Subject: Transport robots for our picking aisles

Hello,

We run fourteen spare-parts warehouses, and our pickers walk too much. We want a transport robot that works beside them. It finds the storage place itself, is loaded by hand, takes orders on a touchscreen and drives on to dispatch. We would buy about 100 a year. Our own mechanics repair them, so the battery and any wheel must each be changeable within 30 minutes with hand tools.

The load deck carries 50 kg and takes a 400 x 300 mm tote, 300 mm high. It lies no higher than 350 mm. A shelf between 650 and 850 mm up carries another 25 kg at the same time.

Our aisles allow 550 mm of width, 800 mm of length and 1,450 mm of height, and the robot must turn round in 900 mm. Our lift tables limit it to 65 kg empty. It should do 1 m/s on the level with both loads, take 8 degree ramps forwards at a crawl, and cross 5 mm sills.

It works an eight-hour shift indoors (IP20) and charges itself on our existing 24 V docks. These have two sprung contacts on the robot's centre line, 64 and 90 mm above the floor, the upper one positive. Each wants a flat face of 42 x 21 mm, with corners rounded by no more than 3 mm.

People walk around it all day. It must scan the floor area over at least 180 degrees ahead, and have an emergency stop to EN ISO 13850 between 800 and 1,000 mm up. The screen unit should mount on VESA 75, so that we can replace it with a stock one.

We aim at a price of 11,000 euros each, without the dock.

Regards,
Fleet manager, warehouse operations

# The design

I start with the heaviest case the brief allows: 65 kg of robot and 75 kg of load, 140 kg in all. On an 8 degree ramp the slope pulls 140 x 9.81 x sin 8° = 191 N. I want a tyre of about 170 mm, so each of two drive wheels needs 191 x 0.085 / 2 = 8.1 N m just to stand still. The deck must stay under 350 mm, so wheels, battery and electronics all share a low base.

**Turning in 900 mm**

Two driven wheels at different speeds steer without a steering axis. Where their axle lies decides the turning circle. The screen leans out ahead of the nose, 390 mm in front of the middle of the base. With the axle 200 mm further back, as on a four-wheeled cart, the screen would sweep a circle of almost 1.2 m. With the axle in the middle, the screen's lower corners sweep a radius of 400 mm, which is an 800 mm circle. So the drive wheels go in the middle, with castors at all four corners.

**Six wheels on an uneven floor**

Six wheels on a rigid frame would leave the drive wheels hanging at every dip. Springs over the drive wheels are the usual cure, but the load varies too much. At a friction of 0.5 the ramp needs 191 / 0.5 = 382 N on the drive wheels. A 65 kg robot weighs 638 N empty, so springs set for that would leave only 256 N on the four castors that keep it upright.

I let the wheels share the load through levers instead. On each side a rocker pivots 115 mm behind the axle and carries the drive wheel in front and a castor behind. The front castor sits on its own lever, and a 35 mm drop link from that lever pulls the rocker's nose down. With the castors trailing, the drive wheels get 0.74 of the rear castors' load, 0.23 of the front ones' and their own 76 N. At full load I estimate 353 N behind and 491 N in front, so the drive wheels press with about 450 N, a third of the total. The link slants by 20 degrees, so that its ratio reverses when the body nods and the front castors push it upright again. Rubber buffers end the rocker's travel at 6 degrees each way.

Rockers and levers are milled from 34 mm thick 6061 aluminium. The drop link's hole is tapped from both faces, so one part serves left and right. They turn on 20 mm hardened pins in composite bushes. At full load each drive wheel presses with 225 N, 64 mm out from the pivot block, and the castor behind it with 177 N at 19 mm, which makes 18 N m. Tripled for shocks, that is 53 N m, or 67 MPa in the pin.

Between tower and rocker there are only 44 mm, too little for an inline gearmotor. I buy 6.5 inch hub motors with the brake inside. They are rated at 11 N m and peak at 22, against 8.1 needed, and the spring brake holds 12. At 135 rpm the robot does 1.2 m/s. An 8 mm cap with four M5 screws clamps each axle from below. With the cap off, the axle's nut loose and the lead unplugged and unclipped, a wheel drops out of the raised robot.

**Two layers under a 304 mm deck**

A 3 mm steel trough lies between two 6 mm towers. It holds the 24 V, 30 Ah battery, whose top is 149 mm up. Above it, an aluminium tray on rubber mounts carries computer, fuses, converters and controller board. Box tubes of 20 x 20 and 20 x 40 mm carry the 4 mm aluminium deck. All frame parts are laser-cut or sawn S235 and are welded in a jig. The towers are drilled after welding, so the pivots line up in spite of weld distortion.

The motor driver stands on a hatch in the floor and sheds its heat into it. Its leads have loops that let the hatch come down 80 mm for unplugging. Each motor lead hangs slack between the moving axle and a clip on the tower. Each supply has a plug of its own shape, so a mechanic can't cross them. The two motor plugs are alike, as are the two side buttons' and the computer's signal plugs, and their leads need marks, as do the wires in push-in terminals.

The lidar stands in a slot across the nose, 176 to 211 mm up. The slot runs back to the side covers, which gives a view reaching about 22 degrees behind each side.

The stop button calls a controlled stop. From 1.2 m/s at 1.5 m/s² that takes 0.8 s and 0.48 m. A safety relay cuts torque and closes the brakes after 1 s, when the robot already stands.

**A mast that doesn't rely on its skin**

The mast has a way through at its foot, and I want its back to come off for the leads. A folded skin weakened like that shouldn't carry the shelf. Two 20 x 40 x 1.5 mm steel tubes inside do it. With 25 kg on the shelf's rear edge, the moment is 245 N x 0.45 m = 110 N m, or about 40 MPa at the rivet-nut holes. The 1.5 mm aluminium skin hangs on this spine by four M5 screws and carries only the head and the stop button. The screen's housing is sintered PA12 and mounts on the VESA 75 pattern.

**Covers for a hundred robots**

The arched cheeks suggest plastic covers. Injection moulds for nose, upper band and tail would have to be paid off over 100 sets a year, which the price aim doesn't allow. I make the base the same shape front and rear, so all three are vacuum-formed from ABS over one tool, then trimmed and routed differently. The straight flanks are folded 2 mm aluminium and need no tool. Small awkward pieces, such as sonar holders and lugs, are sintered.

**Building and mending it**

The frame comes first, then driver, wheel arches and the bench-built running gear. Battery box, tray, battery, switch panel, lidar, nose, spine and the other covers follow, then the mast's skin, head, deck and shelf. For a battery change, two deck screws come out through holes in the mat and two more from behind. The tail draws off and its sonar lead is unplugged, then the battery's two plugs and the rear strap come off, and the pack slides out. A castor is held by four M6 screws.

**Against the brief**

- Size: met, at 485 x 705 x 1,283 mm against 550 x 800 x 1,450. Turning: met, at 800 mm.
- Mass: I budgeted 50 kg, but the parts add up to an estimated 57. That is within 65, to be confirmed on the scales.
- Deck: met. Behind the mast the mat is 432 x 549 mm, and it lies 304 mm up, with 346 mm clear below the shelf's bracket. The shelf's top, at 737 mm, is met, between 650 and 850.
- Payloads of 50 and 25 kg: tripled for shocks, the spine's 40 MPa makes 120, against S235's yield of 235, but fatigue at its welds has to be worked out; the whole robot is to be load-tested. On the level, the 50 kg may be centred no further back than 250 mm behind the axle. Pulling away up an 8 degree ramp at 0.5 m/s² moves that line forward by (57 x 0.22 + 50 x 0.38 + 25 x 0.78) x (0.14 + 0.05) / 50 = 0.19 m, with the weights' heights above the rockers' pivots estimated, so there it lies 60 mm behind the axle. Right against the mast, a tote could lift the rear castors on the way down. So two aluminium bars across the deck, 306 mm apart and 17 mm higher than the mat, hold the tote with its long side across. Evenly filled, it is centred 25 mm behind the axle. That takes the shelf's 25 kg as centred too. On the shelf's rear edge it would move the line another 25 x 0.21 / 50 = 0.11 m forward, past the tote's middle, and on the front edge it could lift the rear castors downhill, so the shelf needs stops as well.
- Speed: met by the motor's rating, at 1.2 m/s against 1.
- Ramps: torque and brakes suffice. Grip is to be tested: the estimated 132 kg needs 180 / 450 = 0.4, and (180 + 132 x 0.5) / 450 = 0.55 to pull away, before rolling resistance, so ramps need a non-slip face, and I have to ask whether yours have one. Stopping downhill with a full shelf can need more still, and is the case to try first. At the stop button's 1.5 m/s² it takes (180 + 132 x 1.5) / 450 = 0.84, and the weight shifting forward may lift the rear castors. So on ramps, which the robot takes at 0.3 m/s at most, the driver is set to brake at 0.4 m/s². It then stands after 0.75 s, before the relay's 1 s, and takes (180 + 132 x 0.4) / 450 = 0.52. The whole weight, about 0.45 m up, leans 0.45 x (0.14 + 0.04) = 0.08 m forward, which by the levers' shares leaves the rear castors an estimated 50 N.
- Sills: missed from a standstill, where I expect only 2 or 3 mm. With a run-up of 0.35 m/s, 5 mm is to be tested. When stopped at a sill, it must be programmed to back off and run up again. At the driver's 0.5 m/s² that takes 0.35² / (2 x 0.5) = 0.12 m, which it hardly has with the sill between front castors and drive wheels, so the driver must speed up faster there, and that is to be tested too.
- Shift: to be tested. Keeping a tenth in reserve, 720 Wh allows 81 W over eight hours. Electronics take about 41 W, which leaves 40 for drives, brakes, lights and losses.
- Dock contacts: met, with flat brass faces of 42 x 21 mm, corners rounded by 3, at 64 and 90 mm. Charging isn't shown: the pack takes 29 V, and the screen leans 90 mm ahead of the plates, so I need your docks' voltage and distance from the wall. IP20: to be tested with the probe, as the base is open round its wheels.
- Scan: the angle is met, at over 180 degrees, but only in a plane about 193 mm up. Lower things are left to the sonars and the camera, which is to be tested. Stop button: height met, at 908 mm, between 800 and 1,000. Its 40 mm head would stand before bare orange, so a 60 mm disc under its collar gives it a yellow background; the circuit is to be validated to EN ISO 13850.
- VESA 75: the hole pattern is met, but the neck has threads, as stock screens do, so a stock one needs a hook-on adapter, one half for the neck and one for the screen, which is still to be drawn. The 30 minute repairs are to be timed.
- Finding places and taking orders: lidar, camera, computer and touchscreen are in, but the software has yet to be settled and tried.
- Price: not costed. The forming tool shared by three covers, folded flanks, shared rockers and gearless hub motors serve it.

The main weak spot is safety among people, a need that is still missed. Neither lidar nor sonars are safety-rated, and there is no bumper. A larger and dearer safety-rated scanner must replace the lidar, and a pressure-sensitive edge must guard the tail, both tripping the safety relay; slot, mass, power and price have to be worked out for them. Each site needs its own risk assessment, and perhaps a lower speed.

Scanner, tail edge, shelf stops and screen adapter aren't yet in the model that follows. I won't release it to you until they are in, and until ramp braking and sill routine have been tried.

design.py (build123d, millimetres) builds the pieces and their assembly, and ends with product, the parts list, where each made piece names the folder of its shop programs. Its other words: bodies: what moves as one, the first standing still; joins: how the copies of a body hold; joints: a tree, each at 0 in the pose drawn; stops: copies that meet at the end of a range; loops: pins that close a linkage; rolls: how it runs on the floor; cables: drawn only; order: each copy with the way it comes from, and how far; show: about six seconds of the product at work; along: threaded on before the wire is fixed; carries: the load of its use; yearly: how many are made in a year; spec: the ratings, loads, sizes and flows of such a product; drives: what moves each axis; tools: tool points with their payload. Part 1 of 4:

FILE: design.py
"""Picking robot: a differential-drive base with a mast, a shelf and a touchscreen. The nose looks toward -y; +x is its left."""

import functools
import math

from build123d import *


# Hull: a flat nose, two arched cheeks and straight flanks, the same at the tail
WIDTH = 485
NOSE_Y, NOSE_X, NOSE_BLEND = 316, 93, 70
FLANK_X, CORNER_Y, CORNER_R, CHEEK_R = 229, 235, 8, 800
SKIRT_Z, WAIST_Z, DECK_Z = 29, 228, 305
NOSE_TUCK, CORNER_TUCK = 19, 30  # at the skirt
WALL, FLANK_T, RIM = 3, 2, 13
RIM_END, SEAM, DECK_GAP = 222, 0.5, 1.5  # the panels meet in the hull's four corners
DRAFT, OVERRUN, GLUE, PAINT, LUG = 3, 20, 0.1, 0.1, (20, 10)
SLOT_LOW, SLOT_HIGH, SLOT_Y = 176, 211, -160
COVER_Z, COVER_D, COVER_FACE_D, COVER_EDGE = 191, 324, 272, 8
RING_D, DISC_D, LENS_T = 142, 120, 3
COVER_T, COVER_R = 2.7, 4  # its wall, and its radii as it is drawn into the tool
COVER_PCD, COVER_BORE, DISC_LEDGE, DISC_BARB = 88, 56, (2.5, 1.5), 0.75
RING_BOARD_D, RING_BOARD_BORE, RING_PLUG_R, RING_PLUG_WAY = 134, 68, 52, 20
WINDOW_Z, WINDOW = 265, (99, 21)
STRIP_X, STRIP_Z, STRIP = 163, 260, (104, 11)
STRIP_BOARD, STRIP_SCREWS, STRIP_DEPTH = (100, 34), [(x, y) for x in (-36, 36) for y in (-11, 11)], 13
SONAR_Z, SONAR_CHEEK_X, SONAR_FLANK_Y = 142, 137, 186
SONAR_D, SONAR_PITCH, SONAR_RECESS, SONAR_SUNK, SONAR_PROUD = 15, 22, (49, 21), 1, 2.5
SONAR_BOX, SONAR_NECK, SONAR_EAR, SONAR_SEAT, SONAR_HOLE = (44, 22, 12), 10, 17, 15, SONAR_D + 0.5
BUTTON_Y, BUTTON_Z, BUTTON_D, BUTTON_HEAD = 182, (266, 225), 25, 29
CONTACT_Z, CONTACT_PITCH, CONTACT, CONTACT_Y, CONTACT_GAP = 77, 26, (42, 21, 10), -299.5, 0.8
VENT, VENT_Z, VENT_PITCH, VENTS = (110, 4), 60, 10, 6
SPEAKER_X, SPEAKER_Y, SPEAKER_D, GRILLE = -52, 308, 50, (4, ((1, 0), (6, 7), (12, 13), (18, 19)))
RADIO_X, RADIO_Z, RADIO, RADIO_HOLES, RADIO_BOSS = 30, 196, (84, 56, 18), 98, 5
PANEL_Z, PANEL_WAY, PANEL_X, PANEL_LOW, PANEL_NUT_X = 260, (156, 64), 85, 166, 64  # the switches in the tail
PANEL_PARTS = {"Breaker": (-50, 12), "Key switch": (-5, 22), "Charge socket": (44, 20)}  # place and thread
SOCKET_BOSS, SOCKET_RISE = 32, 14  # the plug's 24 mm lock ring stands at the hood's mouth, with 20 for the fingers all round

# Mast, head and shelf
MAST_FRONT, MAST_BACK, MAST_SKIN, MAST_BEND = -312, -250, 1.5, 6
MAST_FOOT_X, MAST_FLAT_X, MAST_TAPER, FLAT_TAPER, FACET = 108, 63, 0.054, 0.031, 37
MAST_LOW, MAST_HIGH, NECK_HIGH = DECK_Z, 1110, 1222
RETURN, RETURN_BEND, BACK_SCREW_Z = 21, 1.5, (335, 585, 835, 1085)
OPENING_X, OPENING_TOP_X, OPENING_Z, OPENING_R = 30, 21, 512, 6
STOP_Z, STOP_HEAD, STOP_RISE, STOP_TRAVEL, STOP_HOLE = 908, 40, 19, 4, 22.3
STOP_DISC = (60, 1)  # diameter and thickness of its yellow background
HEAD_Y, HEAD_Z, HEAD_LEAN = -338, 1142, 20
HEAD, HEAD_CORNER, HEAD_R, HEAD_RIM = (243, 301), (114, 139), 16, 12
HEAD_DEEP, HEAD_PAD, HEAD_WALL, HEAD_FLOOR, NECK_FLOOR = 32, (136, 206), 2.5, 4.5, 6
SCREEN = (196, 234)
GLASS, DISPLAY = (208, 246, 2), (176, 239, 7.5)  # a 10.4 inch 4:3 panel, bonded behind its cover glass
GASKET_T, SQUEEZED = 3, 2 / 3  # soft open-cell foam, squeezed by a third
HEAD_SCREWS = [(x, y) for x in (-92, 92) for y in (-131, 131)] + [(-111, 0), (111, 0)]
VESA, VESA_Y = 75, 46  # VESA MIS-D 75, M4
SHELF_X, SHELF_BACK, SHELF_Z, SHELF_H, SHELF_T, SHELF_CUT = 200, 176, 737, 29, 2, (47, 35)
BRACKET_X, BRACKET_TIP, BRACKET_LOW, BRACKET_NOSE, BRACKET_R = 55, 104, 652, 8, 1500
BRACKET_T, ROOT_T = 4, 6
RIB, RIB_X, SHELF_SCREW_Y = (16, 25), 34, (-190, 60)
ROOT_BOLTS = [(x, z) for x in (-20, 20) for z in (663, 684)]
SPINE, SPINE_X, SPINE_TOP, SPINE_NUT_Z = (20, 40), 45, 720, (345, 600)
NECK_SCREWS = [(x, y) for x in (-32, 32) for y in (-296, -272)]
YOKE_T, YOKE_BEND, YOKE_Z, YOKE_SCREW, YOKE_EDGE = 3, 4, 730, (18, 711), 10
MAST_LUG_Z, MAST_LUG_SCREW, EAR, EAR_Y = 315, (71, 331), (28, 4, 45), -272

# Frame
PAN_T, PAN_Z, PAN_Y, TROUGH_X, WALL_Y, WALL_TOP, RELIEF = 3, 32, 290, 81, (-100, 124), 60, 4
TUBE, TUBE_WALL, RAIL_H, RAIL_Y, FRAME_Z = 20, 1.5, 40, (-280, 284), 297
TOWER_T, TOWER_Y, TOWER_Z, TOWER_LOBE = 6, (-118, 136), (29, 285), 3
TOWER_NOTCH, TOWER_WINDOWS = ((-20, 78), 180), [((-52, 80), (52, 132)), ((-104, -72), (176, 244)), ((92, 124), (176, 236))]
BULKHEAD_T, BULKHEAD_LOW = 4, 96
ARCH_T, ARCH_L, ARCH_X, ARCH_TOP, ARCH_FLANGE, ARCH_SCREW = 1.5, 260, (164, 222), 190, 20, (70, 153)
TOWER_X, FLANK_IN = TROUGH_X + TOWER_T, FLANK_X - FLANK_T
RAIL_X, SIDE_RAIL_X, POST_X, POST_Y, POST_LOW, REAR_POST_Y = TOWER_X + TUBE / 2, 205, FLANK_IN - TUBE / 2, 145, 138, 196
FLOOR_Z = PAN_Z + PAN_T
SHELL_SCREW_Z = (150, 232)
SEAT_T, SEAT_Y = 8, (-302, -206)
FOOT_BOLTS = [(x, y) for x in (-72, 72) for y in (-286, -254, -222)]
DECK_T, MAT_T, MAT_HOLE, DECK_FRONT = 4, 3, 10, -249
DECK_LUG, SIDE_NUT_Y, TIE_NUT_X = (160, 246), 100, 50
DECK_STOP, DECK_STOP_Y, DECK_STOP_SCREW = (200, 20, 20), (-138, 188), 60  # the tote stands between two of these
SKIRT_LUG, TAIL_SCREW, TAB = (63, -274), (94, 278, 48), (20, 5)

# Drive modules and casters
WHEEL_D, WHEEL_W, WHEEL_X = 170, 45, 193
AXLE_Z, AXLE_D, AXLE_FLATS, AXLE_BORE = WHEEL_D / 2, 16, 14, 9
CASTER_X, CASTER_Y, CASTER_Z, CASTER_D, CASTER_W, CASTER_TRAIL = 148, 180, 100, 75, 42, 20
CASTER_PLATE, CASTER_HOLES, CASTER_SEAT_T, SEAT_SCREWS = (70, 62, 2.5), (54, 46), 6, [(x, y) for x in (-10, 10) for y in (-10, 10)]
# On each side the drive wheel shares a rocker with the caster behind it, and the front caster's lever pulls that rocker's nose down through a drop link:
# the drive wheels stay down, and keep a third of the weight when it moves to the front casters. The link lies aslant, and passes its dead centre when the body
# nods by 2 degrees, so that the front casters then right it. With its loads centred it drives forward at 0.3 m/s over ramps of 10 degrees with a non-slip face
# (friction 0.5 to stand facing down, 0.6 to climb, 0.7 to stop short with a full shelf), and over sills of 5 mm at 0.35 m/s or 10 at 0.55.
# On the level the rated 50 kg may be centred as far back as y = 250.
PIVOT_Y, PIVOT_Z, LEVER_Y, ROCK = 115, 79, -114, 6
LINK_T, BOSS_R, LINK_R, TIP_R = 34, 18, 10, 6
ROCKER_THROAT, ROCKER_HEEL, ROCKER_KNEE, ROCKER_BROW, ROCKER_SADDLE, ROCKER_RIDGE = -30, 26, 140, (-18, 8), (40, 109), 155
FRONT_STOP, REAR_STOP = 60, 55  # the stops' heights above the rocker's pivot
DROP_Y, DROP_Z, DROP_FALL = -55, 64, 20  # the drop link's pin in the rocker, and the degrees by which the link falls from there to the lever
DROP_L, DROP_T, DROP_R, DROP_TAP = 35, 8, 10, 15
SHOULDER, DROP_BUSH = (10, 10), (12, 9, 18, 1)  # ISO 7379 shoulder screw, M8; its bush's seat, length, flange and wall
CLAMP_GAP, CAP, CAP_R, CAP_SCREWS, CAP_TAP = 0.3, (LINK_T, 48, 8), 4, [(x, y) for x in (-9, 9) for y in (-13.5, 13.5)], 13
CAP_THREAD = 5  # tightened to 5 N m
BUFFER = (30, 14, 6)
PIN_D, PIN_SEAT, PIN_GRIP, PIN_TAP, END_PLAY, PIN_WASHER = 20, 32, 0.04, 21, 0.3, (10.5, 30, 2.5)
BUSH_D, BUSH_L, BUSH_FLANGE, BUSH_T = 23, 16.5, 30, 1.5  # flanged composite bush in an H7 bore
BLOCK, BLOCK_R, BLOCK_SCREWS, BLOCK_DOWELS = (60, 60, 10), 6, [(x, y) for x in (-22.5, 22.5) for y in (-10, 30)], [(-22.5, 10), (22.5, 10)]
DOWEL_D, DOWEL_L, DOWEL_OUT, DOWEL_HOLE = 6, 14, 5, 6.1

# Battery, electronics and sensors
BATTERY, BATTERY_Y, BOX_T, BOX_H, PAD_T = (140, 256, 112), 125, 1.5, 45, 8
STRAP_T, STRAP_W, STRAP_FOOT, STRAP_LIP, STRAP_SCREW, STRAP_SLOT = 3, 104, 28, 30, (44, 17), 4
HANDLE, HANDLE_Z, SHOE_PLAY = (76, 34, 10), 56, 0.5
BAR, BAR_Y, BAR_Z, MOUNT_X, MOUNT_H = (20, 6), (-108, REAR_POST_Y), 160, 65, 15
TRAY_T, TRAY_X, TRAY_Y, TRAY_LIP = 2, 77, (-152, 282), 14
TRAY_Z = BAR_Z + BAR[1] + MOUNT_H + TRAY_T  # its upper face
DIN_Y, DIN_L, DIN_H, DIN_SCREW = -38, 226, 7.5, 90  # EN 60715 rail, 35 x 7.5
SHORT_DIN_Y, SHORT_DIN_Z, SHORT_DIN_L, SHORT_DIN_SCREW = -55, 212, 89, 36  # upright on the left tower, above the wheel arch
BOARD, BOARD_Y, BOARD_HOLES, BOARD_T, STANDOFF_H = (130, 84), 119, (120, 74), 1.6, 8
COMPUTER, COMPUTER_Y, COMPUTER_HOLES = (116, 112, 46), 222, (130, 84)
DRIVER, DRIVER_Y, DRIVER_HOLES = (97, 132, 31), -150, (60, 148)
HATCH, HATCH_WAY, HATCH_HOLES = (140, 180, 3), (103, 164), (124, 124)
IMU, IMU_Y, IMU_HOLES = (36, 30, 16), -224, 46
LIDAR_Y, LIDAR_Z, LIDAR_D, LIDAR_HEAD, LIDAR_HOLES = -260, 141, 62, (52, 31), (40, 16)
STAND_GAP, STAND_GAP_Z = 52, 101
STAND_W, STAND_T, STAND_BACK, STAND_SCREW = 100, 3, -238, (39, -252)
INSULATOR, INSULATOR_POCKET, INSULATOR_HOLES = (88, 60, 10), 4, 74
STAND_Y = CONTACT_Y + CONTACT[2] - INSULATOR_POCKET + INSULATOR[2]  # its front face
CAMERA, CAMERA_Y, CAMERA_HOLES, CAMERA_FOOT = (90, 25, 25), -284, 36, (14, -262)
# Nylon P-clips: bundle, width, band, from the bundle's axis to the screw, and to the legs' end
CLIPS = {"Loom clip": (12, 10, 1.2, 14, 19), "Motor clip": (8, 10, 1.2, 12, 17), "Sonar clip": (3, 10, 1.2, 9.5, 14.5)}
LOOM_Y, LOOM_Z, SONAR_CLIP = (-38, 98), 266, (190, 100)
MOTOR_LEAD, MOTOR_CLIP_Y, DRIVER_CLIP_X, DRIVER_CLIP_Z = (20, -95), -62, (40, 0, -40), 140

PITCH = {3: 0.5, 4: 0.7, 5: 0.8, 6: 1, 8: 1.25, 10: 1.5}
CLEAR = {3: 3.4, 4: 4.5, 5: 5.5, 6: 6.6, 8: 9}
SINK = {4: 9, 5: 11.2, 6: 13.5, 8: 18}  # for ISO 10642 heads
CLINCH = {4: (5.4, 7.9, 2), 5: (6.4, 8.7, 2)}  # shank, body, height
WASHER = (4.3, 9, 0.8)  # ISO 7089 M4
RIVET_HOLE, RIVET_HEAD, PILOT, RESIN_PILOT = 6, 6.9, 2.3, 2.5
SLOPE, SIDES = math.tan(math.radians(DRAFT)), (1, -1)
X, Y, Z = Vector(1, 0, 0), Vector(0, 1, 0), Vector(0, 0, 1)
ON, UNDER, OVER = (Align.CENTER, Align.CENTER, Align.MIN), (Align.CENTER, Align.CENTER, Align.MAX), Rot(180, 0, 0)


def facing(point, out, across=None):
    """A place whose z points along out."""
    out = Vector(out)
    return Plane(point, x_dir=across or (X if abs(out.Z) > 0.9 else Z.cross(out)), z_dir=out).location


def grid(x, y):
    return [(a * x / 2, b * y / 2) for a in SIDES for b in SIDES]


def block(x, y, z, mode=Mode.ADD):
    with Locations((sum(x) / 2, sum(y) / 2, sum(z) / 2)):
        Box(abs(x[1] - x[0]), abs(y[1] - y[0]), abs(z[1] - z[0]), mode=mode)


def level(spots, z, turn=Pos()):
    return [Pos(x, y, z) * turn for x, y in spots]


def bore(places, d, depth, sink=0):
    """Holes down -z from each place; sink: across a 90 degree countersink."""
    with Locations(*places):
        Cylinder(d / 2, depth, align=UNDER, mode=Mode.SUBTRACT)
        if sink:
            Cone(d / 2, sink / 2, (sink - d) / 2, align=UNDER, mode=Mode.SUBTRACT)


def boss(places, d, depth):
    with Locations(*places):
        Cylinder(d / 2, depth, align=UNDER)


def turned(*profile):
    """A solid of revolution about z, from (radius, z) corners."""
    with BuildPart() as part:
        with BuildSketch(Plane.XZ):
            Polygon(*profile, align=None)
        revolve(axis=Axis.Z)
    return part.part


def folded(line, t, r):
    """The section of a bent sheet, from the corners of its middle line."""
    points = [Vector(p) for p in line]
    ways = [(b - a).normalized() for a, b in zip(points, points[1:])]
    left = [Z.cross(w) * t / 2 for w in ways]
    mitres = [left[0], *((a + b) / (1 + a.normalized().dot(b.normalized())) for a, b in zip(left, left[1:])), left[-1]]
    with BuildSketch() as section:
        Polygon(*[p - m for p, m in zip(points, mitres)], *[p + m for p, m in zip(points, mitres)][::-1], align=None)
        for point, mitre, a, b in zip(points[1:], mitres[1:], ways, ways[1:]):
            inward = mitre * math.copysign(1, a.cross(b).Z)
            fillet(section.vertices().sort_by_distance(point + inward)[0], r)
            fillet(section.vertices().sort_by_distance(point - inward)[0], r + t)
    return section.sketch


# ---------------------------------------------------------------- shells


def tuck(z):
    return ((z - WAIST_Z) / (WAIST_Z - SKIRT_Z)) ** 2


def plan(z, inset=0.0, overrun=0):
    """The hull's outline at a height, inset from its face; overrun: the cheeks run on past the flanks."""
    nose, corner = Vector(NOSE_X, NOSE_TUCK * tuck(z) - NOSE_Y), Vector(FLANK_X, CORNER_TUCK * tuck(z) - CORNER_Y)
    chord = corner - nose
    centre = (nose + corner) / 2 + Z.cross(chord.normalized()) * math.sqrt(CHEEK_R**2 - chord.length**2 / 4)
    r, front, flank = CHEEK_R - inset, nose.Y + inset, FLANK_X - inset + overrun
    a = (centre.X + math.sqrt(r**2 - (front - centre.Y) ** 2), -front)
    b = (flank, math.sqrt(r**2 - (flank - centre.X) ** 2) - centre.Y)
    corners = [(b[0], -b[1]), b, a, (-a[0], a[1]), (-b[0], b[1]), (-b[0], -b[1]), (-a[0], -a[1]), (a[0], -a[1])]
    with BuildSketch() as outline:
        with BuildLine():
            for k, p in enumerate(corners):
                q = corners[(k + 1) % len(corners)]
                RadiusArc(p, q, -r) if k % 2 else Line(p, q)
        make_face()
        fillet([v for v in outline.vertices() if abs(v.X) < flank - 1], NOSE_BLEND - inset)
        fillet([v for v in outline.vertices() if abs(v.X) > flank - 1e-3], max(CORNER_R - inset, 4))
    return outline.sketch


@functools.cache
def hull(inset=0.0):
    """The form of nose, band and tail, which are all drawn over one tool and trimmed."""
    with BuildPart() as part:
        for z in (SKIRT_Z - OVERRUN, (SKIRT_Z + DECK_Z) / 2, DECK_Z + OVERRUN):
            with BuildSketch(Plane.XY.offset(z)):
                add(plan(z, inset, OVERRUN))
        loft()
    return part.part


@functools.cache
def cheek(x, z, end=-1):
    """The place on the hull's face at x and z, looking out level."""
    hits = hull().find_intersection_points(Axis((x, 0, z), Y))
    point, normal = max(hits, key=lambda hit: hit[0].Y * end)
    return facing(point, Vector(normal.X, normal.Y, 0).normalized())


def behind(place, depth, spots=((0, 0),)):
    """Places at a depth behind a face, looking inward."""
    return [place * Location((u, v, -depth), (0, 180, 0)) for u, v in spots]


def sunk_sonar(x, end):
    return cheek(x, SONAR_Z, end) * Pos(0, 0, -SONAR_SUNK)


def flank_sonars(end):
    return [facing((s * (FLANK_X + SONAR_PROUD), end * SONAR_FLANK_Y, SONAR_Z), X * s) for s in SIDES]


def strip_place(side):
    return cheek(side * STRIP_X, STRIP_Z)


NOSE_SONARS = [sunk_sonar(s * SONAR_CHEEK_X, -1) for s in SIDES]
TAIL_SONARS = [sunk_sonar(s * SONAR_CHEEK_X, 1) for s in (1, 0, -1)]
SONAR_EYES = [(s * SONAR_PITCH / 2, 0) for s in SIDES]
SONAR_EARS = [(0, s * SONAR_EAR) for s in SIDES]
COVERS = [facing((s * FLANK_X, 0, COVER_Z), X * s) for s in SIDES]
COVER_SPOTS = grid(COVER_PCD / math.sqrt(2), COVER_PCD / math.sqrt(2))
COVER_SCREWS = [cover * Pos(*spot) for cover in COVERS for spot in COVER_SPOTS]
SHELL_SCREWS = [facing((s * FLANK_IN, e * POST_Y, z), X * s) for s in SIDES for e in SIDES for z in SHELL_SCREW_Z]
SKIRT_LUGS = [facing((s * SKIRT_LUG[0], SKIRT_LUG[1], FLOOR_Z), -Z) for s in SIDES]
DECK_LUGS = [Pos(x, y, FRAME_Z) for x, y in grid(2 * DECK_LUG[0], 2 * DECK_LUG[1])]
TAIL_SCREWS = [facing((s * TAIL_SCREW[0], *TAIL_SCREW[1:]), Y) for s in SIDES]
BUTTONS = [facing((FLANK_X, BUTTON_Y, z), X) for z in BUTTON_Z]
CONTACTS = [facing((0, CONTACT_Y, CONTACT_Z + s * CONTACT_PITCH / 2), -Y) for s in SIDES]
PANEL_Y = RAIL_Y[1] + WALL  # its outer face
PANEL_AT = {name: facing((x, PANEL_Y, PANEL_Z), Y) for name, (x, _) in PANEL_PARTS.items()}
PANEL_AT["Charge socket"] *= Pos(0, 0, SOCKET_RISE)
PANEL_NUTS = [facing((s * PANEL_NUT_X, RAIL_Y[1], FRAME_Z - TUBE / 2), Y) for s in SIDES]
RADIO_AT, SPEAKER_AT = facing((RADIO_X, PANEL_Y + RADIO_BOSS, RADIO_Z), Y), facing((SPEAKER_X, SPEAKER_Y, RADIO_Z), -Y)
RADIO_SPOTS = [(s * RADIO_HOLES / 2, 0) for s in SIDES]
SKIN_X, SLOT_BACK = FLANK_IN - SEAM, -POST_Y - TUBE / 2 - SEAM
NOSE_TOP_Z, TRIM_Z = SLOT_LOW - WALL, DECK_Z - WALL - GLUE
NOSE_Z, BAND_Z, TAIL_Z = (SKIRT_Z, NOSE_TOP_Z - GLUE), (SLOT_HIGH + WALL + GLUE, TRIM_Z), (SKIRT_Z, TRIM_Z)
CONTACT_WAY = (CONTACT[0] + 2 * CONTACT_GAP, CONTACT_PITCH + CONTACT[1] + 2 * CONTACT_GAP)


def slot_at(place, size):
    """A round-ended opening of a size on the hull's face, as seen from the nose or the tail."""
    with BuildSketch() as slot:
        with Locations((place.position.X, place.position.Z)):
            SlotOverall(round(size[0] * abs(Plane(place).z_dir.Y), 1), size[1])
    return slot.sketch


def nose_openings():
    with BuildSketch() as openings:
        add([slot_at(cheek(s * SONAR_CHEEK_X, SONAR_Z), SONAR_RECESS) for s in SIDES])
        with Locations((0, CONTACT_Z)):
            RectangleRounded(*CONTACT_WAY, CONTACT_R + CONTACT_GAP)
    return openings.sketch


def band_openings():
    with BuildSketch() as openings:
        add([slot_at(strip_place(s), [across + 0.5 for across in STRIP]) for s in SIDES])
        add(slot_at(cheek(0, WINDOW_Z), [across + 2 * GLUE for across in WINDOW]))
    return openings.sketch


TAIL_SCREW_WAY = 9


def tail_holes():
    """The speaker's grille and the ways to the two lower screws, by diameter."""
    grille = [(SPEAKER_X + p.position.X, RADIO_Z + p.position.Y) for n, r in GRILLE[1] for p in PolarLocations(r, n).local_locations]
    return {GRILLE[0]: grille, TAIL_SCREW_WAY: [(s * TAIL_SCREW[0], TAIL_SCREW[2]) for s in SIDES]}


def tail_openings():
    with BuildSketch() as openings:
        add([slot_at(cheek(s * SONAR_CHEEK_X, SONAR_Z, 1), SONAR_RECESS) for s in (1, 0, -1)])
        with Locations(*[(0, VENT_Z + k * VENT_PITCH) for k in range(VENTS)]):
            SlotOverall(*VENT)
        with Locations((0, PANEL_Z)):
            RectangleRounded(*PANEL_WAY, 8)
        for d, spots in tail_holes().items():
            with Locations(*spots):
                Circle(d / 2)
    return openings.sketch


def fascia(end, z, openings):
    """A formed wall of nose or tail between two heights, with its routed openings."""
    with BuildPart() as shell:
        add(hull())
        add(hull(WALL), mode=Mode.SUBTRACT)
        block((-SKIN_X, SKIN_X), (0, end * WIDTH), z, Mode.INTERSECT)
        with BuildSketch(Plane.XZ):
            add(openings)
        extrude(amount=WIDTH, both=True, mode=Mode.SUBTRACT)
    return shell.part


def make_nose_shell():
    return fascia(-1, NOSE_Z, nose_openings())


def make_band_shell():
    return fascia(-1, BAND_Z, band_openings())


def make_tail_shell():
    return fascia(1, TAIL_Z, tail_openings())


def slot_plate(low):
    """The slot's floor or roof. Like the rims, it is bonded on its shell's edge and dressed before painting."""
    with BuildPart() as plate:
        with BuildSketch(Plane.XY.offset(low)):
            add(plan(low + WALL / 2, overrun=OVERRUN))
            with Locations((0, SLOT_BACK)):
                Rectangle(2 * SKIN_X, NOSE_Y, align=(Align.CENTER, Align.MAX), mode=Mode.INTERSECT)
        extrude(amount=WALL)
    return plate.part


def make_nose_top():
    with BuildPart() as plate:
        add(slot_plate(NOSE_TOP_Z))
        with BuildSketch(Plane.XY.offset(NOSE_TOP_Z)):  # open to the rear, so that the nose draws off past the lidar
            SlotCenterToCenter(-2 * LIDAR_Y, LIDAR_D + 2, rotation=90)
        extrude(amount=WALL, mode=Mode.SUBTRACT)
    return plate.part


def make_band_floor():
    return slot_plate(SLOT_HIGH)


def deck_outline(inset):
    with BuildSketch() as outline:
        add(plan(DECK_Z, inset))
        x, y = MAST_FOOT_X + 3 + inset - RIM, DECK_FRONT + inset - RIM
        Polygon((-x, y), (-x - 2, -NOSE_Y), (x + 2, -NOSE_Y), (x, y), align=None, mode=Mode.SUBTRACT)
    return outline.sketch


def deck_rim(end):
    with BuildPart() as rim:
        with BuildSketch(Plane.XY.offset(DECK_Z)):
            add(plan(DECK_Z - WALL / 2))
            add(deck_outline(RIM - DECK_GAP), mode=Mode.SUBTRACT)
            with Locations((0, end * (RIM_END + SEAM + NOSE_Y / 2))):
                Rectangle(WIDTH, NOSE_Y, mode=Mode.INTERSECT)
        extrude(amount=-WALL)
    return rim.part


def make_band_rim():
    with BuildPart() as rim:
        add(deck_rim(-1))
        for s in SIDES:  # the spine's tubes and ears pass here
            block([s * SPINE_X + e * (SPINE[0] / 2 + 2) for e in SIDES], (MAST_BACK - SPINE[1] - 4, 0), (FRAME_Z, DECK_Z), Mode.SUBTRACT)
            block((s * SPINE_X, s * (SPINE_X + SPINE[0] / 2 + EAR[0] + 2)), (EAR_Y - 2, 0), (FRAME_Z, DECK_Z), Mode.SUBTRACT)
    return rim.part


def make_tail_rim():
    return deck_rim(1)


def bonded(x, y, z, deep=None):
    """What of a box lies behind the hull's wall and its glue; deep: only a pad of that thickness."""
    with BuildPart() as part:
        block(x, y, z)
        add(hull(WALL + GLUE), mode=Mode.INTERSECT)
        if deep:
            add(hull(WALL + GLUE + deep), mode=Mode.SUBTRACT)
    return part.part


def mirrored(piece):
    with BuildPart() as part:
        add(piece)
        mirror(about=Plane.YZ, mode=Mode.REPLACE)
    return part.part


INSERT_D = 5


def make_left_deck_lug():
    """Bonded in band or tail, and screwed up against the deck."""
    x, y = DECK_LUG
    with BuildPart() as lug:
        add(bonded((x - LUG[0], x + LUG[0]), (-NOSE_Y, 0), (FRAME_Z - 18, TRIM_Z), WALL))
        add(bonded((x - LUG[0] / 2, x + LUG[0] / 2), (-NOSE_Y, LUG[0] / 2 - y), (FRAME_Z - LUG[1], FRAME_Z)))
        bore([(x, -y, FRAME_Z)], INSERT_D, LUG[1])
    return lug.part


def make_right_deck_lug():
    return mirrored(make_left_deck_lug())


def make_skirt_lug():
    """Bonded in the nose, and screwed down on the floor pan."""
    x, y = (-LUG[0] / 2, LUG[0] / 2), SKIRT_LUG[1]
    with BuildPart() as lug:
        add(bonded(x, (-NOSE_Y, 0), (FLOOR_Z, FLOOR_Z + 40), WALL))
        add(bonded(x, (-NOSE_Y, y + LUG[0] / 2), (FLOOR_Z, FLOOR_Z + LUG[1])))
        bore([(0, y, FLOOR_Z + LUG[1])], INSERT_D, LUG[1])
    return lug.part


TAIL_SEAT = 6  # under the screw's head


def make_left_tail_pad():
    """Bonded in the tail, whose lower screws go in level from behind."""
    x, y, z = TAIL_SCREW
    with BuildPart() as pad:
        add(bonded((x - 11, x + 14), (y, NOSE_Y), (z - 14, z + 16)))
        bore([facing((x, y, z), -Y)], CLEAR[5], TAIL_SEAT)
        bore([facing((x, y + TAIL_SEAT, z), -Y)], TAIL_SCREW_WAY, NOSE_Y - y)
    return pad.part


def make_right_tail_pad():
    return mirrored(make_left_tail_pad())


def make_contact_surround():
    """The recess round the charging plates, bonded behind the nose's opening."""
    back, (x, z) = CONTACT_Y + WALL, (across / 2 + 8 for across in CONTACT_WAY)
    with BuildPart() as surround:
        add(bonded((-x, x), (-NOSE_Y, back), (CONTACT_Z - z, CONTACT_Z + z)))
        with BuildSketch(Plane.XZ.offset(-CONTACT_Y)):
            with Locations((0, CONTACT_Z)):
                RectangleRounded(*CONTACT_WAY, CONTACT_R + CONTACT_GAP)
        extrude(amount=NOSE_Y + CONTACT_Y, mode=Mode.SUBTRACT)
        with BuildSketch(Plane.XZ.offset(-back)):
            with Locations(*[(0, place.position.Z) for place in CONTACTS]):
                RectangleRounded(CONTACT[0] + 2 * CONTACT_GAP, CONTACT[1] + 2 * CONTACT_GAP, CONTACT_R + CONTACT_GAP)
        extrude(amount=NOSE_Y + back, mode=Mode.SUBTRACT)
    return surround.part


def make_service_panel():
    """Hangs from the rear tie behind the tail's opening, with the main switch, the brake release and the charger's socket; radio and speaker stay with it."""
    front = PANEL_Y - WALL
    with BuildPart() as panel:
        block((-PANEL_X, PANEL_X), (front, PANEL_Y), (PANEL_LOW, FRAME_Z - 1))
        for s in SIDES:
            block((s * (PANEL_X - WALL), s * PANEL_X), (PANEL_Y, PANEL_Y + 10), (RADIO_Z + 24, FRAME_Z - 1))
        with BuildSketch(Plane.XZ.offset(-PANEL_Y)):  # the hood that closes the opening
            with Locations((0, PANEL_Z)):
                RectangleRounded(PANEL_WAY[0] + 5, PANEL_WAY[1] + 5, 10)
                RectangleRounded(*PANEL_WAY, 8, mode=Mode.SUBTRACT)
        extrude(amount=PANEL_Y - NOSE_Y)
        add(hull(WALL + 1), mode=Mode.INTERSECT)
        boss([SPEAKER_AT * Pos(0, 0, SPEAKER_Y - PANEL_Y)], SPEAKER_D + 4.5, SPEAKER_Y - PANEL_Y)
        bore([SPEAKER_AT * Pos(0, 0, SPEAKER_Y - front)], SPEAKER_D - 4, SPEAKER_Y - front)
        bore([SPEAKER_AT * Pos(0, 0, SPEAKER_RIM)], SPEAKER_D + 2 * GLUE, SPEAKER_RIM)
        boss([RADIO_AT * Pos(*spot) for spot in RADIO_SPOTS], 7, RADIO_BOSS)
        bore([RADIO_AT * Pos(*spot) for spot in RADIO_SPOTS], PILOT, RADIO_BOSS + WALL)
        boss([PANEL_AT["Charge socket"]], SOCKET_BOSS, SOCKET_RISE)
        bore([PANEL_AT["Charge socket"] * Pos(0, 0, -WALL)], SOCKET_BOSS - 2 * WALL, SOCKET_RISE)
        for name, (_, d) in PANEL_PARTS.items():
            bore([PANEL_AT[name]], d + 0.4, WALL)
        bore([p * Pos(0, 0, WALL) for p in PANEL_NUTS], CLEAR[5], WALL)
    return panel.part


def make_right_flank():
    """A plate with the deck's rim bent along its top; it laps over the ends of nose, band and tail, and the side cover hides its screws."""
    return mirrored(flank_panel())


def flank_panel():
    """The left one, without the buttons' holes."""
    edge = lambda s, z: (s * (CORNER_Y - CORNER_TUCK * tuck(z)), z)
    x, top, bend = FLANK_X - FLANK_T / 2, DECK_Z - FLANK_T / 2, DECK_Z - 2 * FLANK_T
    with BuildPart() as panel:
        with BuildSketch(Plane.YZ.offset(FLANK_IN)):
            with BuildLine():
                for s in SIDES:
                    ThreePointArc(*(edge(s, z) for z in (SKIRT_Z, (SKIRT_Z + bend) / 2, bend)))
                for z in (SKIRT_Z, bend):
                    Line(edge(1, z), edge(-1, z))
            make_face()
        extrude(amount=FLANK_T)
        with BuildSketch(Plane.XZ):
            add(folded([(x, bend - FLANK_T), (x, top), (FLANK_X - RIM + DECK_GAP, top)], FLANK_T, FLANK_T))
        extrude(amount=RIM_END, both=True)
        block((0, WIDTH), (-NOSE_Y, SLOT_Y), (SLOT_LOW, SLOT_HIGH), Mode.SUBTRACT)  # the lidar's slot
        bore([p * Pos(0, 0, FLANK_T) for p in SHELL_SCREWS[:4]], CLEAR[5], FLANK_T)
        bore(COVER_SCREWS[:4], CLINCH[4][0], FLANK_T)
        bore([flank_sonars(end)[0] * Pos(*eye, -SONAR_PROUD) for end in SIDES for eye in SONAR_EYES], SONAR_HOLE, FLANK_T)
        bore(COVERS[:1], RING_BOARD_BORE, FLANK_T)
        bore([COVERS[0] * Pos(0, RING_PLUG_R)], RING_PLUG_WAY, FLANK_T)
    return panel.part


def make_left_flank():
    with BuildPart() as panel:
        add(flank_panel())
        bore(BUTTONS, BUTTON_D + 0.4, FLANK_T)
    return panel.part


def holder(front, back):
    """Between two depths from the sonar's face; it is bonded behind a wall."""
    with BuildPart() as part:
        with BuildSketch(Plane.XY.offset(front)):
            SlotOverall(*(across + 10 for across in SONAR_RECESS))
            SlotCenterToCenter(2 * SONAR_EAR, 7, rotation=90)
        extrude(amount=back - front)
        boss([(*spot, back) for spot in SONAR_EARS], 7, SONAR_SEAT + back)
        bore([(*spot, back) for spot in SONAR_EARS], PILOT, SONAR_SEAT + back)
        bore([(*eye, front) for eye in SONAR_EYES], SONAR_HOLE, front - back)
    return part.part


def make_sonar_holder():
    front = -SONAR_PROUD - FLANK_T
    return holder(front, front - 2)


def recess_holder(place):
    """Its face is the floor of the recess round the sonar's eyes."""
    with BuildPart() as part:
        add(place * holder(WALL, -6.5))
        add(hull(WALL + GLUE), mode=Mode.INTERSECT)
    return part.part


def make_left_cheek_holder():
    return recess_holder(NOSE_SONARS[0])


def make_right_cheek_holder():
    return mirrored(make_left_cheek_holder())


def make_tail_holder():
    return recess_holder(TAIL_SONARS[1])


COVER_H = WIDTH / 2 - FLANK_X


def cover_form(inset=0.0, under=0):
    """What the side cover's face encloses, inset from it, and from a depth under its edge."""
    r, well, top, floor = COVER_D / 2 - inset, RING_D / 2 + 0.4 + inset, COVER_H - inset, COVER_T - inset
    slant = math.atan2(COVER_H - COVER_EDGE, (COVER_D - COVER_FACE_D) / 2)
    brow, edge = (COVER_FACE_D / 2 - inset * math.tan(slant / 2), top), (r - COVER_EDGE * SLOPE, COVER_EDGE - inset * math.tan(math.pi / 4 - slant / 2))
    rim, foot, low = (well + (top - floor) * SLOPE / 2, top), (well, floor), -under - COVER_T
    with BuildPart() as part:
        with BuildSketch(Plane.XZ) as section:
            Polygon((0, low), (r - low * SLOPE, low), edge, brow, rim, foot, (0, floor), align=None)
            for corner, radius in ((edge, COVER_R - inset), (rim, COVER_R - inset), (foot, COVER_R + inset)):
                fillet(section.vertices().sort_by_distance(corner)[0], radius)
        revolve(axis=Axis.Z)
        split(bisect_by=Plane((0, DECK_Z - COVER_Z - inset, 0), z_dir=(0, 1, SLOPE)), keep=Keep.BOTTOM)  # level with the deck
        fillet(part.faces().sort_by(Axis.Y)[-1].edges().filter_by(lambda e: e.center().Z > low + 0.1), COVER_R - inset)
    return part.part


def make_side_cover():
    with BuildPart() as cover:
        add(cover_form())
        add(cover_form(COVER_T), mode=Mode.SUBTRACT)
        split(bisect_by=Plane.XY.offset(PAINT))
        bore([(0, 0, COVER_T)], COVER_BORE, COVER_T)
        bore(level(COVER_SPOTS, COVER_T), CLEAR[4], COVER_T)
        bore([(0, RING_PLUG_R, COVER_T)], RING_PLUG_WAY, COVER_T)
    return cover.part


def make_side_disc():
    """Carries the light ring on its ledge, and clips into the side cover. Its three barbs lead in at 20 degrees and let go at 45, to a suction lifter."""
    under, arm, r = COVER_H - LENS_T, COVER_BORE / 2 - 0.2, DISC_D / 2 - 0.25
    tip, ledge, low = COVER_BORE / 2 + DISC_BARB, DISC_D / 2 + DISC_LEDGE[0], under - DISC_LEDGE[1]
    with BuildPart() as disc:
        add(turned((arm - 3, under), (arm - 1.6, under - 1.4), (arm - 1.6, -4.4), (arm - 0.3, -4.4), (tip, arm - tip + 0.1), (arm, 0.1), (arm, under)))
        with PolarLocations(arm, 3, 90):
            Box(12, 14, 4 * COVER_H, mode=Mode.INTERSECT)
        foot = [(arm + 2, under), (arm + 2, COVER_T), (arm + 4, COVER_T), (arm + 4, under)]
        add(turned((0, under), *foot, (r - 3, under), (r - 3, low), (ledge, low), (ledge, under), (r, under), (r, COVER_H), (0, COVER_H)))
    return disc.part


def make_light_ring():
    with BuildPart() as ring:
        with BuildSketch():
            Circle(RING_D / 2)
            Circle(DISC_D / 2, mode=Mode.SUBTRACT)
        extrude(amount=LENS_T)
    return ring.part


def make_left_strip_lens():
    bosses = behind(strip_place(1), STRIP_DEPTH, STRIP_SCREWS)
    with BuildPart() as lens:
        with BuildSketch(Plane.XZ):
            add(slot_at(strip_place(1), STRIP))
        extrude(amount=NOSE_Y)
        add(hull(), mode=Mode.INTERSECT)
        with BuildPart():  # the flange that is bonded behind the wall
            with BuildSketch(Plane(strip_place(1))):
                RectangleRounded(STRIP[0] + 12, STRIP_BOARD[1] - 4, 6)
            extrude(amount=-STRIP_DEPTH)
            add(hull(WALL + GLUE), mode=Mode.INTERSECT)
        add(hull(WALL + 2), mode=Mode.SUBTRACT)
        with BuildPart():
            boss(bosses, 6.5, STRIP_DEPTH)
            add(hull(WALL + 1), mode=Mode.INTERSECT)
        bore(bosses, RESIN_PILOT, STRIP_DEPTH)
    return lens.part


def make_right_strip_lens():
    return mirrored(make_left_strip_lens())


def make_camera_window():
    with BuildPart() as pane:
        with BuildSketch():
            SlotOverall(*WINDOW)
        extrude(amount=LENS_T)
    return pane.part


def make_deck_mat():
    with BuildPart() as mat:
        with BuildSketch():
            add(deck_outline(RIM))
        extrude(amount=MAT_T)
        bore([(x, y, MAT_T) for x, y in DECK_SPOTS], MAT_HOLE, MAT_T)  # the deck's screws come out through these
        with BuildSketch():  # the stops stand on the deck itself
            with Locations(*[(0, y) for y in DECK_STOP_Y]):
                RectangleRounded(*(across + 1 for across in DECK_STOP[:2]), 4.5)
        extrude(amount=MAT_T, mode=Mode.SUBTRACT)
    return mat.part


# ---------------------------------------------------------------- mast, shelf and head

FLANGE_Y = MAST_BACK - MAST_SKIN  # where the back plate lies on the skin and on the spine
SHELF_FRONT, SHELF_LOW, ROOT_LOW, ROOT_Y = MAST_BACK + 0.5, SHELF_Z - SHELF_H, BRACKET_LOW - 2, FLANGE_Y + ROOT_T
HEAD_AT = Location((0, HEAD_Y, HEAD_Z), (90 - HEAD_LEAN, 0, 0))
VESA_SPOTS = [(x, y + VESA_Y) for x, y in grid(VESA, VESA)]


def mast_x(z):
    return MAST_FOOT_X - MAST_TAPER * (z - DECK_Z)


def mast_body(low, high, inset=0.0, back=FLANGE_Y):
    """The tapered mast between two heights: a flat front, two facets, two sides and a flat back."""
    facet = Vector(math.sin(math.radians(FACET)), -math.cos(math.radians(FACET)), FLAT_TAPER * math.sin(math.radians(FACET))).normalized()
    side = Vector(1, 0, MAST_TAPER).normalized()
    with BuildPart() as body:
        block((-2 * MAST_FOOT_X, 2 * MAST_FOOT_X), (MAST_FRONT + inset, back - inset), (low, high))
        for s in SIDES:
            for x, out in ((MAST_FLAT_X, facet), (MAST_FOOT_X, side)):
                split(bisect_by=Plane((s * x, MAST_FRONT, DECK_Z), z_dir=(s * out.X, out.Y, out.Z)).offset(-inset), keep=Keep.BOTTOM)
        upright = lambda: body.edges().filter_by(lambda e: e.bounding_box().size.Z > (high - low) / 2)
        fillet([e for e in upright() if e.center().Y < back - inset - 1], MAST_BEND + MAST_SKIN - inset)
        fillet(upright().group_by(Axis.Y)[-1], max(RETURN_BEND + MAST_SKIN - inset, 1))
    return body.part


def opening(grow):
    """The way through the mast, as seen from the front."""
    with BuildSketch(Plane.XZ) as outline:
        lean = (OPENING_X - OPENING_TOP_X) / (OPENING_Z - DECK_Z)
        low, top = OPENING_X + grow + lean, OPENING_TOP_X + grow - lean * grow
        Polygon((-low, DECK_Z - 1), (low, DECK_Z - 1), (top, OPENING_Z + grow), (-top, OPENING_Z + grow), align=None)
        fillet(outline.vertices().group_by(Axis.Y)[-1], OPENING_R + grow)
    return outline.sketch


FLANGE_NUTS = [facing((s * (mast_x(z) - RETURN + 7.5), FLANGE_Y, z), Y) for s in SIDES for z in BACK_SCREW_Z]
SPINE_NUTS = [facing((s * SPINE_X, FLANGE_Y, z), Y) for s in SIDES for z in SPINE_NUT_Z]


def make_mast_skin():
    with BuildPart() as skin:
        add(mast_body(MAST_LOW, MAST_HIGH))
        add(mast_body(MAST_LOW - 1, MAST_HIGH + 1, MAST_SKIN), mode=Mode.SUBTRACT)
        with BuildSketch(Plane.XZ.offset(-MAST_BACK)):  # open at the back, between two return flanges
            Polygon(*[(s * (mast_x(z) - RETURN), z) for s, z in ((-1, DECK_Z), (1, DECK_Z), (1, NECK_HIGH), (-1, NECK_HIGH))], align=None)
        extrude(amount=5, mode=Mode.SUBTRACT)
        extrude(opening(MAST_SKIN + 0.1), amount=2 * NOSE_Y, mode=Mode.SUBTRACT)
        bore([facing((0, MAST_FRONT, STOP_Z), -Y)], STOP_HOLE, MAST_SKIN)
        bore(FLANGE_NUTS, CLINCH[4][0], MAST_SKIN)
    return skin.part


def make_opening_liner():
    """Half of the lining of the mast's opening; the other half is the same, turned round."""
    with BuildPart() as liner:
        extrude(opening(MAST_SKIN), amount=(MAST_BACK - MAST_FRONT) / 2, both=True)
        extrude(opening(0), amount=MAST_BACK - MAST_FRONT, both=True, mode=Mode.SUBTRACT)
        block((0.05, WIDTH), (-WIDTH, WIDTH), (MAST_LOW, MAST_HIGH), Mode.INTERSECT)
    return liner.part

def make_mast_back():
    with BuildPart() as plate:
        with BuildSketch(Plane.XZ.offset(-MAST_BACK)):
            Polygon(*[(s * (mast_x(z) - 2), z) for s, z in ((-1, MAST_LOW), (1, MAST_LOW), (1, MAST_HIGH), (-1, MAST_HIGH))], align=None)
        extrude(amount=MAST_SKIN)
        extrude(opening(MAST_SKIN + 0.5), amount=2 * NOSE_Y, mode=Mode.SUBTRACT)
        bore([p * Pos(0, 0, MAST_SKIN) for p in FLANGE_NUTS + SPINE_NUTS], CLEAR[4] + 0.5, MAST_SKIN)
        block((-BRACKET_X - 0.5, BRACKET_X + 0.5), (FLANGE_Y, MAST_BACK), (ROOT_LOW - 0.5, SHELF_LOW + 0.5), Mode.SUBTRACT)  # the shelf's bracket bears on the spine
    return plate.part


TOP_T, GROMMET, GROMMET_Y = 3, (15, 20, 25, 2), -280  # bore, hole, and the flanges' diameter and thickness


def mast_web(z, t):
    """A level plate that fills the skin, with its upper face at z."""
    with BuildPart() as web:
        extrude(mast_body(z - t, z, MAST_SKIN + 0.1).faces().sort_by(Axis.Z)[-1], amount=-t)
    return web.part


def make_mast_top():
    with BuildPart() as plate:
        add(mast_web(MAST_HIGH, TOP_T))
        bore([(0, GROMMET_Y, MAST_HIGH)], GROMMET[1], TOP_T)
        bore([(x, y, MAST_HIGH) for x, y in NECK_SCREWS], CLEAR[4], TOP_T)
    return plate.part


SHELF_SEAT_T, SPINE_IN, SPINE_OUT = 10, SPINE_X - SPINE[0] / 2, SPINE_X + SPINE[0] / 2
YOKE_NUTS = [facing((s * YOKE_SCREW[0], FLANGE_Y - SHELF_SEAT_T - YOKE_T, YOKE_SCREW[1]), -Y) for s in SIDES]
MAST_LUG_NUTS = [facing((s * MAST_LUG_SCREW[0], EAR_Y - YOKE_T, MAST_LUG_SCREW[1]), -Y) for s in SIDES]


def web_flange(x, front, web, nuts):
    """A tongue between two x, from a web's cut at front, bent up or down to its clinch nuts."""
    y, z, level_z = nuts[0].position.Y + YOKE_T / 2, nuts[0].position.Z, web - YOKE_T / 2
    with BuildPart() as flange:
        with BuildSketch(Plane.YZ.offset(x[0])):
            add(folded([(front, level_z), (y, level_z), (y, z + math.copysign(YOKE_EDGE, z - web))], YOKE_T, YOKE_BEND))
        extrude(amount=x[1] - x[0])
        bore(nuts, CLINCH[5][0], YOKE_T)
    return flange.part


def make_mast_yoke():
    """Welded in the skin, and screwed to the shelf's seat between the spine's tubes; the leads are laid into its two notches from behind."""
    front, tongue = FLANGE_Y - SPINE[1], SPINE_IN - 2
    with BuildPart() as yoke:
        add(mast_web(YOKE_Z, YOKE_T))
        block((-SPINE_OUT - 5, SPINE_OUT + 5), (front, 0), (YOKE_Z - YOKE_T, YOKE_Z), Mode.SUBTRACT)
        block((-WIDTH, WIDTH), (FLANGE_Y - 8, 0), (YOKE_Z - YOKE_T, YOKE_Z), Mode.SUBTRACT)  # clear of the nuts in the return flanges
        add(web_flange((-tongue, tongue), front, YOKE_Z, YOKE_NUTS))
        fillet(yoke.edges().filter_by(Axis.Z).filter_by(lambda e: abs(e.center().Y - front) < 0.01), YOKE_BEND)
    return yoke.part


def make_left_mast_lug():
    """Welded in the skin's foot, and screwed to an ear of the spine."""
    x, front, z = (SPINE_OUT + YOKE_T, SPINE_OUT + EAR[0]), EAR_Y - 2 * YOKE_T - YOKE_BEND, (MAST_LUG_Z - YOKE_T, MAST_LUG_Z)
    with BuildPart() as lug:
        add(mast_web(MAST_LUG_Z, YOKE_T))
        block((-WIDTH, x[0]), (-NOSE_Y, 0), z, Mode.SUBTRACT)
        block((0, x[1] + 4), (front, 0), z, Mode.SUBTRACT)
        add(web_flange(x, front, MAST_LUG_Z, MAST_LUG_NUTS[:1]))
        fillet(lug.edges().filter_by(Axis.Z).filter_by(lambda e: abs(e.center().Y - front) < 0.01 and x[0] + 1 < e.center().X < x[1] + 5), 1.9)
    return lug.part


def make_right_mast_lug():
    return mirrored(make_left_mast_lug())


NECK_INSERTS = [facing((x, y, MAST_HIGH), -Z) for x, y in NECK_SCREWS]
VESA_INSERTS = [HEAD_AT * Pos(x, y, -HEAD_DEEP) for x, y in VESA_SPOTS]
HEAD_WAY = 40  # the screen's leads pass here


def make_neck():
    slope = Plane(HEAD_AT).offset(-HEAD_DEEP)
    with BuildPart() as neck:
        add(mast_body(MAST_HIGH, NECK_HIGH, back=MAST_BACK))
        split(bisect_by=slope, keep=Keep.BOTTOM)
        with BuildPart(mode=Mode.SUBTRACT):
            add(mast_body(MAST_HIGH + NECK_FLOOR, NECK_HIGH - WALL, WALL, MAST_BACK))
            split(bisect_by=slope.offset(-WALL), keep=Keep.BOTTOM)
            with Locations(*NECK_INSERTS, *VESA_INSERTS):
                Cylinder(5.5, 12, align=UNDER, mode=Mode.SUBTRACT)
        bore(NECK_INSERTS + VESA_INSERTS, INSERT_D, 10)
        bore([HEAD_AT * Pos(0, VESA_Y, -HEAD_DEEP)], HEAD_WAY, WALL + 1)
        bore([(0, GROMMET_Y, MAST_HIGH + NECK_FLOOR)], GROMMET[2] + 2, NECK_FLOOR)
    return neck.part


def head_outline(inset=0.0):
    """Four arched sides with round corners."""
    (w, h), (x, y) = HEAD, HEAD_CORNER
    with BuildSketch() as outline:
        with BuildLine():
            for s in SIDES:
                ThreePointArc((s * (x - inset), inset - y), (s * (w / 2 - inset), 0), (s * (x - inset), y - inset))
                ThreePointArc((inset - x, s * (y - inset)), (0, s * (h / 2 - inset)), (x - inset, s * (y - inset)))
        make_face()
        fillet(outline.vertices(), HEAD_R - inset)
    return outline.sketch


DISPLAY_Z = -HEAD_WALL - SQUEEZED * GASKET_T - GLASS[2]
HEAD_INSERTS = [facing((x, y, -HEAD_RIM + 2), -Z) for x, y in HEAD_SCREWS]


def make_screen_bezel():
    with BuildPart() as bezel:
        extrude(head_outline(), amount=-HEAD_RIM, dir=Z)
        fillet(bezel.faces().sort_by(Axis.Z)[-1].edges(), 2.5)
        with BuildSketch(Plane.XY.offset(-HEAD_WALL)):
            add(head_outline(HEAD_WALL))
        extrude(amount=-HEAD_RIM, mode=Mode.SUBTRACT)
        with BuildSketch(Plane.XY.offset(-HEAD_WALL)):  # ribs that locate the display
            Rectangle(GLASS[0] + 4.6, 100)
            Rectangle(100, GLASS[1] + 4.6)
            Rectangle(GLASS[0] + 0.6, GLASS[1] + 0.6, mode=Mode.SUBTRACT)
        extrude(amount=-7)
        boss(HEAD_INSERTS, 9, HEAD_RIM - 3)
        bore(HEAD_INSERTS, 4, 7.5)
        with BuildSketch():
            RectangleRounded(*SCREEN, 1)
        extrude(amount=-HEAD_WALL, mode=Mode.SUBTRACT)
    return bezel.part


HEAD_SEAT = 5  # under the heads of the bezel's screws
HEAD_SLOT = (4.2, 3.6)  # for those screws, ISO 273 coarse across; each points to the middle, as back and bezel shrink by different amounts


def make_head_back():
    """A dish behind the bezel, whose four posts press the display onto its gasket."""

    def dish(inset, rim, floor):
        with BuildPart() as part:
            with BuildSketch(Plane.XY.offset(rim)):
                add(head_outline(2 * inset))
            with BuildSketch(Plane.XY.offset(floor - HEAD_DEEP)):
                add(head_outline(inset))
                scale(by=(HEAD_PAD[0] / HEAD[0], HEAD_PAD[1] / HEAD[1], 1))
            loft(ruled=True)
        return part.part

    with BuildPart() as back:
        add(dish(0, -HEAD_RIM - 1.2, 0))
        extrude(back.faces().sort_by(Axis.Z)[-1], amount=1.2)
        with BuildPart(mode=Mode.SUBTRACT):
            add(dish(HEAD_WALL + 0.5, -HEAD_RIM, HEAD_FLOOR))
            with Locations(*HEAD_SCREWS):
                Cylinder(5.5, 2 * HEAD_DEEP, mode=Mode.SUBTRACT)
        with BuildSketch(Plane.XY.offset(-HEAD_RIM)):  # the lip that centres it in the bezel
            add(head_outline(HEAD_WALL + 0.3))
            add(head_outline(HEAD_WALL + 2.3), mode=Mode.SUBTRACT)
        extrude(amount=2.5)
        boss([(x, y, -HEAD_RIM + 2) for x, y in HEAD_SCREWS], 9, 2)
        boss([(x, y, DISPLAY_Z - DISPLAY[2]) for x, y in grid(110, 160)], 9, HEAD_DEEP + DISPLAY_Z - DISPLAY[2] - 1)
        with BuildSketch(Plane.XY.offset(-HEAD_RIM + 2)):
            for x, y in HEAD_SCREWS:
                with Locations((x, y)):
                    SlotOverall(*HEAD_SLOT, rotation=math.degrees(math.atan2(y, x)))
        extrude(amount=-HEAD_SEAT, mode=Mode.SUBTRACT)
        bore([(x, y, -HEAD_RIM + 2 - HEAD_SEAT) for x, y in HEAD_SCREWS], 7, HEAD_DEEP)
        bore([(x, y, HEAD_FLOOR - HEAD_DEEP) for x, y in VESA_SPOTS], CLEAR[4], HEAD_FLOOR)
        bore([(0, VESA_Y, HEAD_FLOOR - HEAD_DEEP)], HEAD_WAY, HEAD_FLOOR)
    return back.part


def shelf_corners(inset):
    x, front, back = SHELF_X - inset, SHELF_FRONT + inset, SHELF_BACK - inset
    slant = math.atan2(SHELF_CUT[1], SHELF_CUT[0])
    a, b = SHELF_X - SHELF_CUT[0] - inset * math.tan(slant / 2), SHELF_FRONT + SHELF_CUT[1] + inset * math.tan(math.pi / 4 - slant / 2)
    return [Vector(p) for p in ((-a, front), (a, front), (x, b), (x, back), (-x, back), (-x, b))]


def make_shelf_pan():
    """The shelf's top with six flanges, whose corners are welded and dressed."""
    t, corners = SHELF_T, shelf_corners(2 * SHELF_T)
    inside = shelf_corners(t)
    with BuildPart() as pan:
        with BuildSketch(Plane.XY.offset(SHELF_Z)):
            Polygon(*corners, align=None)
        extrude(amount=-t)
        for a, b, c, d in zip(corners, corners[1:] + corners, inside, inside[1:] + inside):
            way = (b - a).normalized()
            with BuildSketch(Plane(a + way * t / 4 + Z * SHELF_Z, x_dir=way.cross(Z), z_dir=-way)):
                add(folded([(-1, -t / 2), (1.5 * t, -t / 2), (1.5 * t, -SHELF_H)], t, t))
            extrude(amount=(b - a).length - t / 2, dir=way)
            with Locations(Plane((c + d) / 2 + Z * (SHELF_Z - 2 * t), x_dir=way, z_dir=Z).location):
                Box((d - c).length - 0.3, t, SHELF_H - 2 * t, align=(Align.CENTER, Align.MAX, Align.MAX))
    return pan.part


SHELF_SPOTS = [(s * RIB_X, y) for s in SIDES for y in SHELF_SCREW_Y]


def make_shelf_floor():
    with BuildPart() as plate:
        with BuildSketch(Plane.XY.offset(SHELF_LOW)):
            Polygon(*shelf_corners(SHELF_T + 0.2), align=None)
        extrude(amount=SHELF_T)
        bore([(x, y, SHELF_LOW + SHELF_T) for x, y in SHELF_SPOTS], CLEAR[6], SHELF_T)
    return plate.part


def make_bracket_rib():
    root, top = ROOT_Y, SHELF_LOW - BRACKET_T
    with BuildPart() as rib:
        with BuildSketch(Plane.YZ) as side:
            with BuildLine():
                Polyline((root, BRACKET_LOW), (root, top), (BRACKET_TIP, top), (BRACKET_TIP, top - BRACKET_NOSE))
                RadiusArc((root, BRACKET_LOW), (BRACKET_TIP, top - BRACKET_NOSE), BRACKET_R)
            make_face()
            fillet(side.vertices().group_by(Axis.X)[-1].sort_by(Axis.Y)[0], 6)
        extrude(amount=BRACKET_T / 2, both=True)
    return rib.part


def make_bracket_top():
    with BuildPart() as plate:
        with BuildSketch(Plane.XY.offset(SHELF_LOW)):
            with Locations((0, (FLANGE_Y + BRACKET_TIP) / 2)):
                Rectangle(2 * BRACKET_X, BRACKET_TIP - FLANGE_Y)
            with Locations(*SHELF_SPOTS):
                Circle(CLEAR[6] / 2, mode=Mode.SUBTRACT)
            with Locations((0, sum(SHELF_SCREW_Y) / 2)):
                RectangleRounded(RIB_X, SHELF_SCREW_Y[1] - SHELF_SCREW_Y[0] - 80, 15, mode=Mode.SUBTRACT)
        extrude(amount=-BRACKET_T)
    return plate.part


def make_bracket_root():
    with BuildPart() as plate:
        block((-BRACKET_X, BRACKET_X), (FLANGE_Y, ROOT_Y), (ROOT_LOW, SHELF_LOW - BRACKET_T))
        bore([facing((x, ROOT_Y, z), Y) for x, z in ROOT_BOLTS], CLEAR[8], ROOT_T)
    return plate.part


RIB_Y, RIB_TAP = (SHELF_FRONT + 8, SHELF_BACK - 8), 14


def make_shelf_rib():
    with BuildPart() as rib:
        block((-RIB[0] / 2, RIB[0] / 2), RIB_Y, (0, RIB[1]))
        bore([facing((0, y, 0), -Z) for y in SHELF_SCREW_Y], 6, RIB_TAP)
        bore([facing((0, y, 0), -Z) for y in SHELF_SCREW_Y], 5, RIB_TAP + 3)
    return rib.part


def make_screen_gasket():
    with BuildPart() as gasket:
        with BuildSketch():
            RectangleRounded(*GLASS[:2], 1)
            RectangleRounded(SCREEN[0] + 1, SCREEN[1] + 1, 1, mode=Mode.SUBTRACT)
        extrude(amount=GASKET_T)
    return gasket.part


# ---------------------------------------------------------------- frame and spine

TUBE_R, VENT_D = 3, 4
LINK_Z = CASTER_Z + CASTER_SEAT_T  # the underside of the levers' noses and the rockers' tails
LEVER_Z, BLOCK_L, ARM_L = LINK_Z + BOSS_R, CASTER_X - LINK_T / 2 - BUSH_T - END_PLAY / 2 - TOWER_X, CASTER_X + LINK_T / 2 - TOWER_X
TOWER_PIVOTS = [(PIVOT_Y, PIVOT_Z, 1), (LEVER_Y, LEVER_Z, -1)]  # the rocker's block stands, and the lever's hangs
PIVOTS = [facing((s * TOWER_X, y, z), X * s, Y * s * up) for y, z, up in TOWER_PIVOTS for s in SIDES]
ARM_UP = BUFFER[2] + TUBE / 2
ARMS = [facing((s * TOWER_X, y, z + ARM_UP), X * s) for s in SIDES for y, z in ((0, PIVOT_Z + FRONT_STOP), (REAR_POST_Y, PIVOT_Z + REAR_STOP))]
ARCH_Z = PIVOT_Z + FRONT_STOP + BUFFER[2] + TUBE  # it lies on the front stop arm
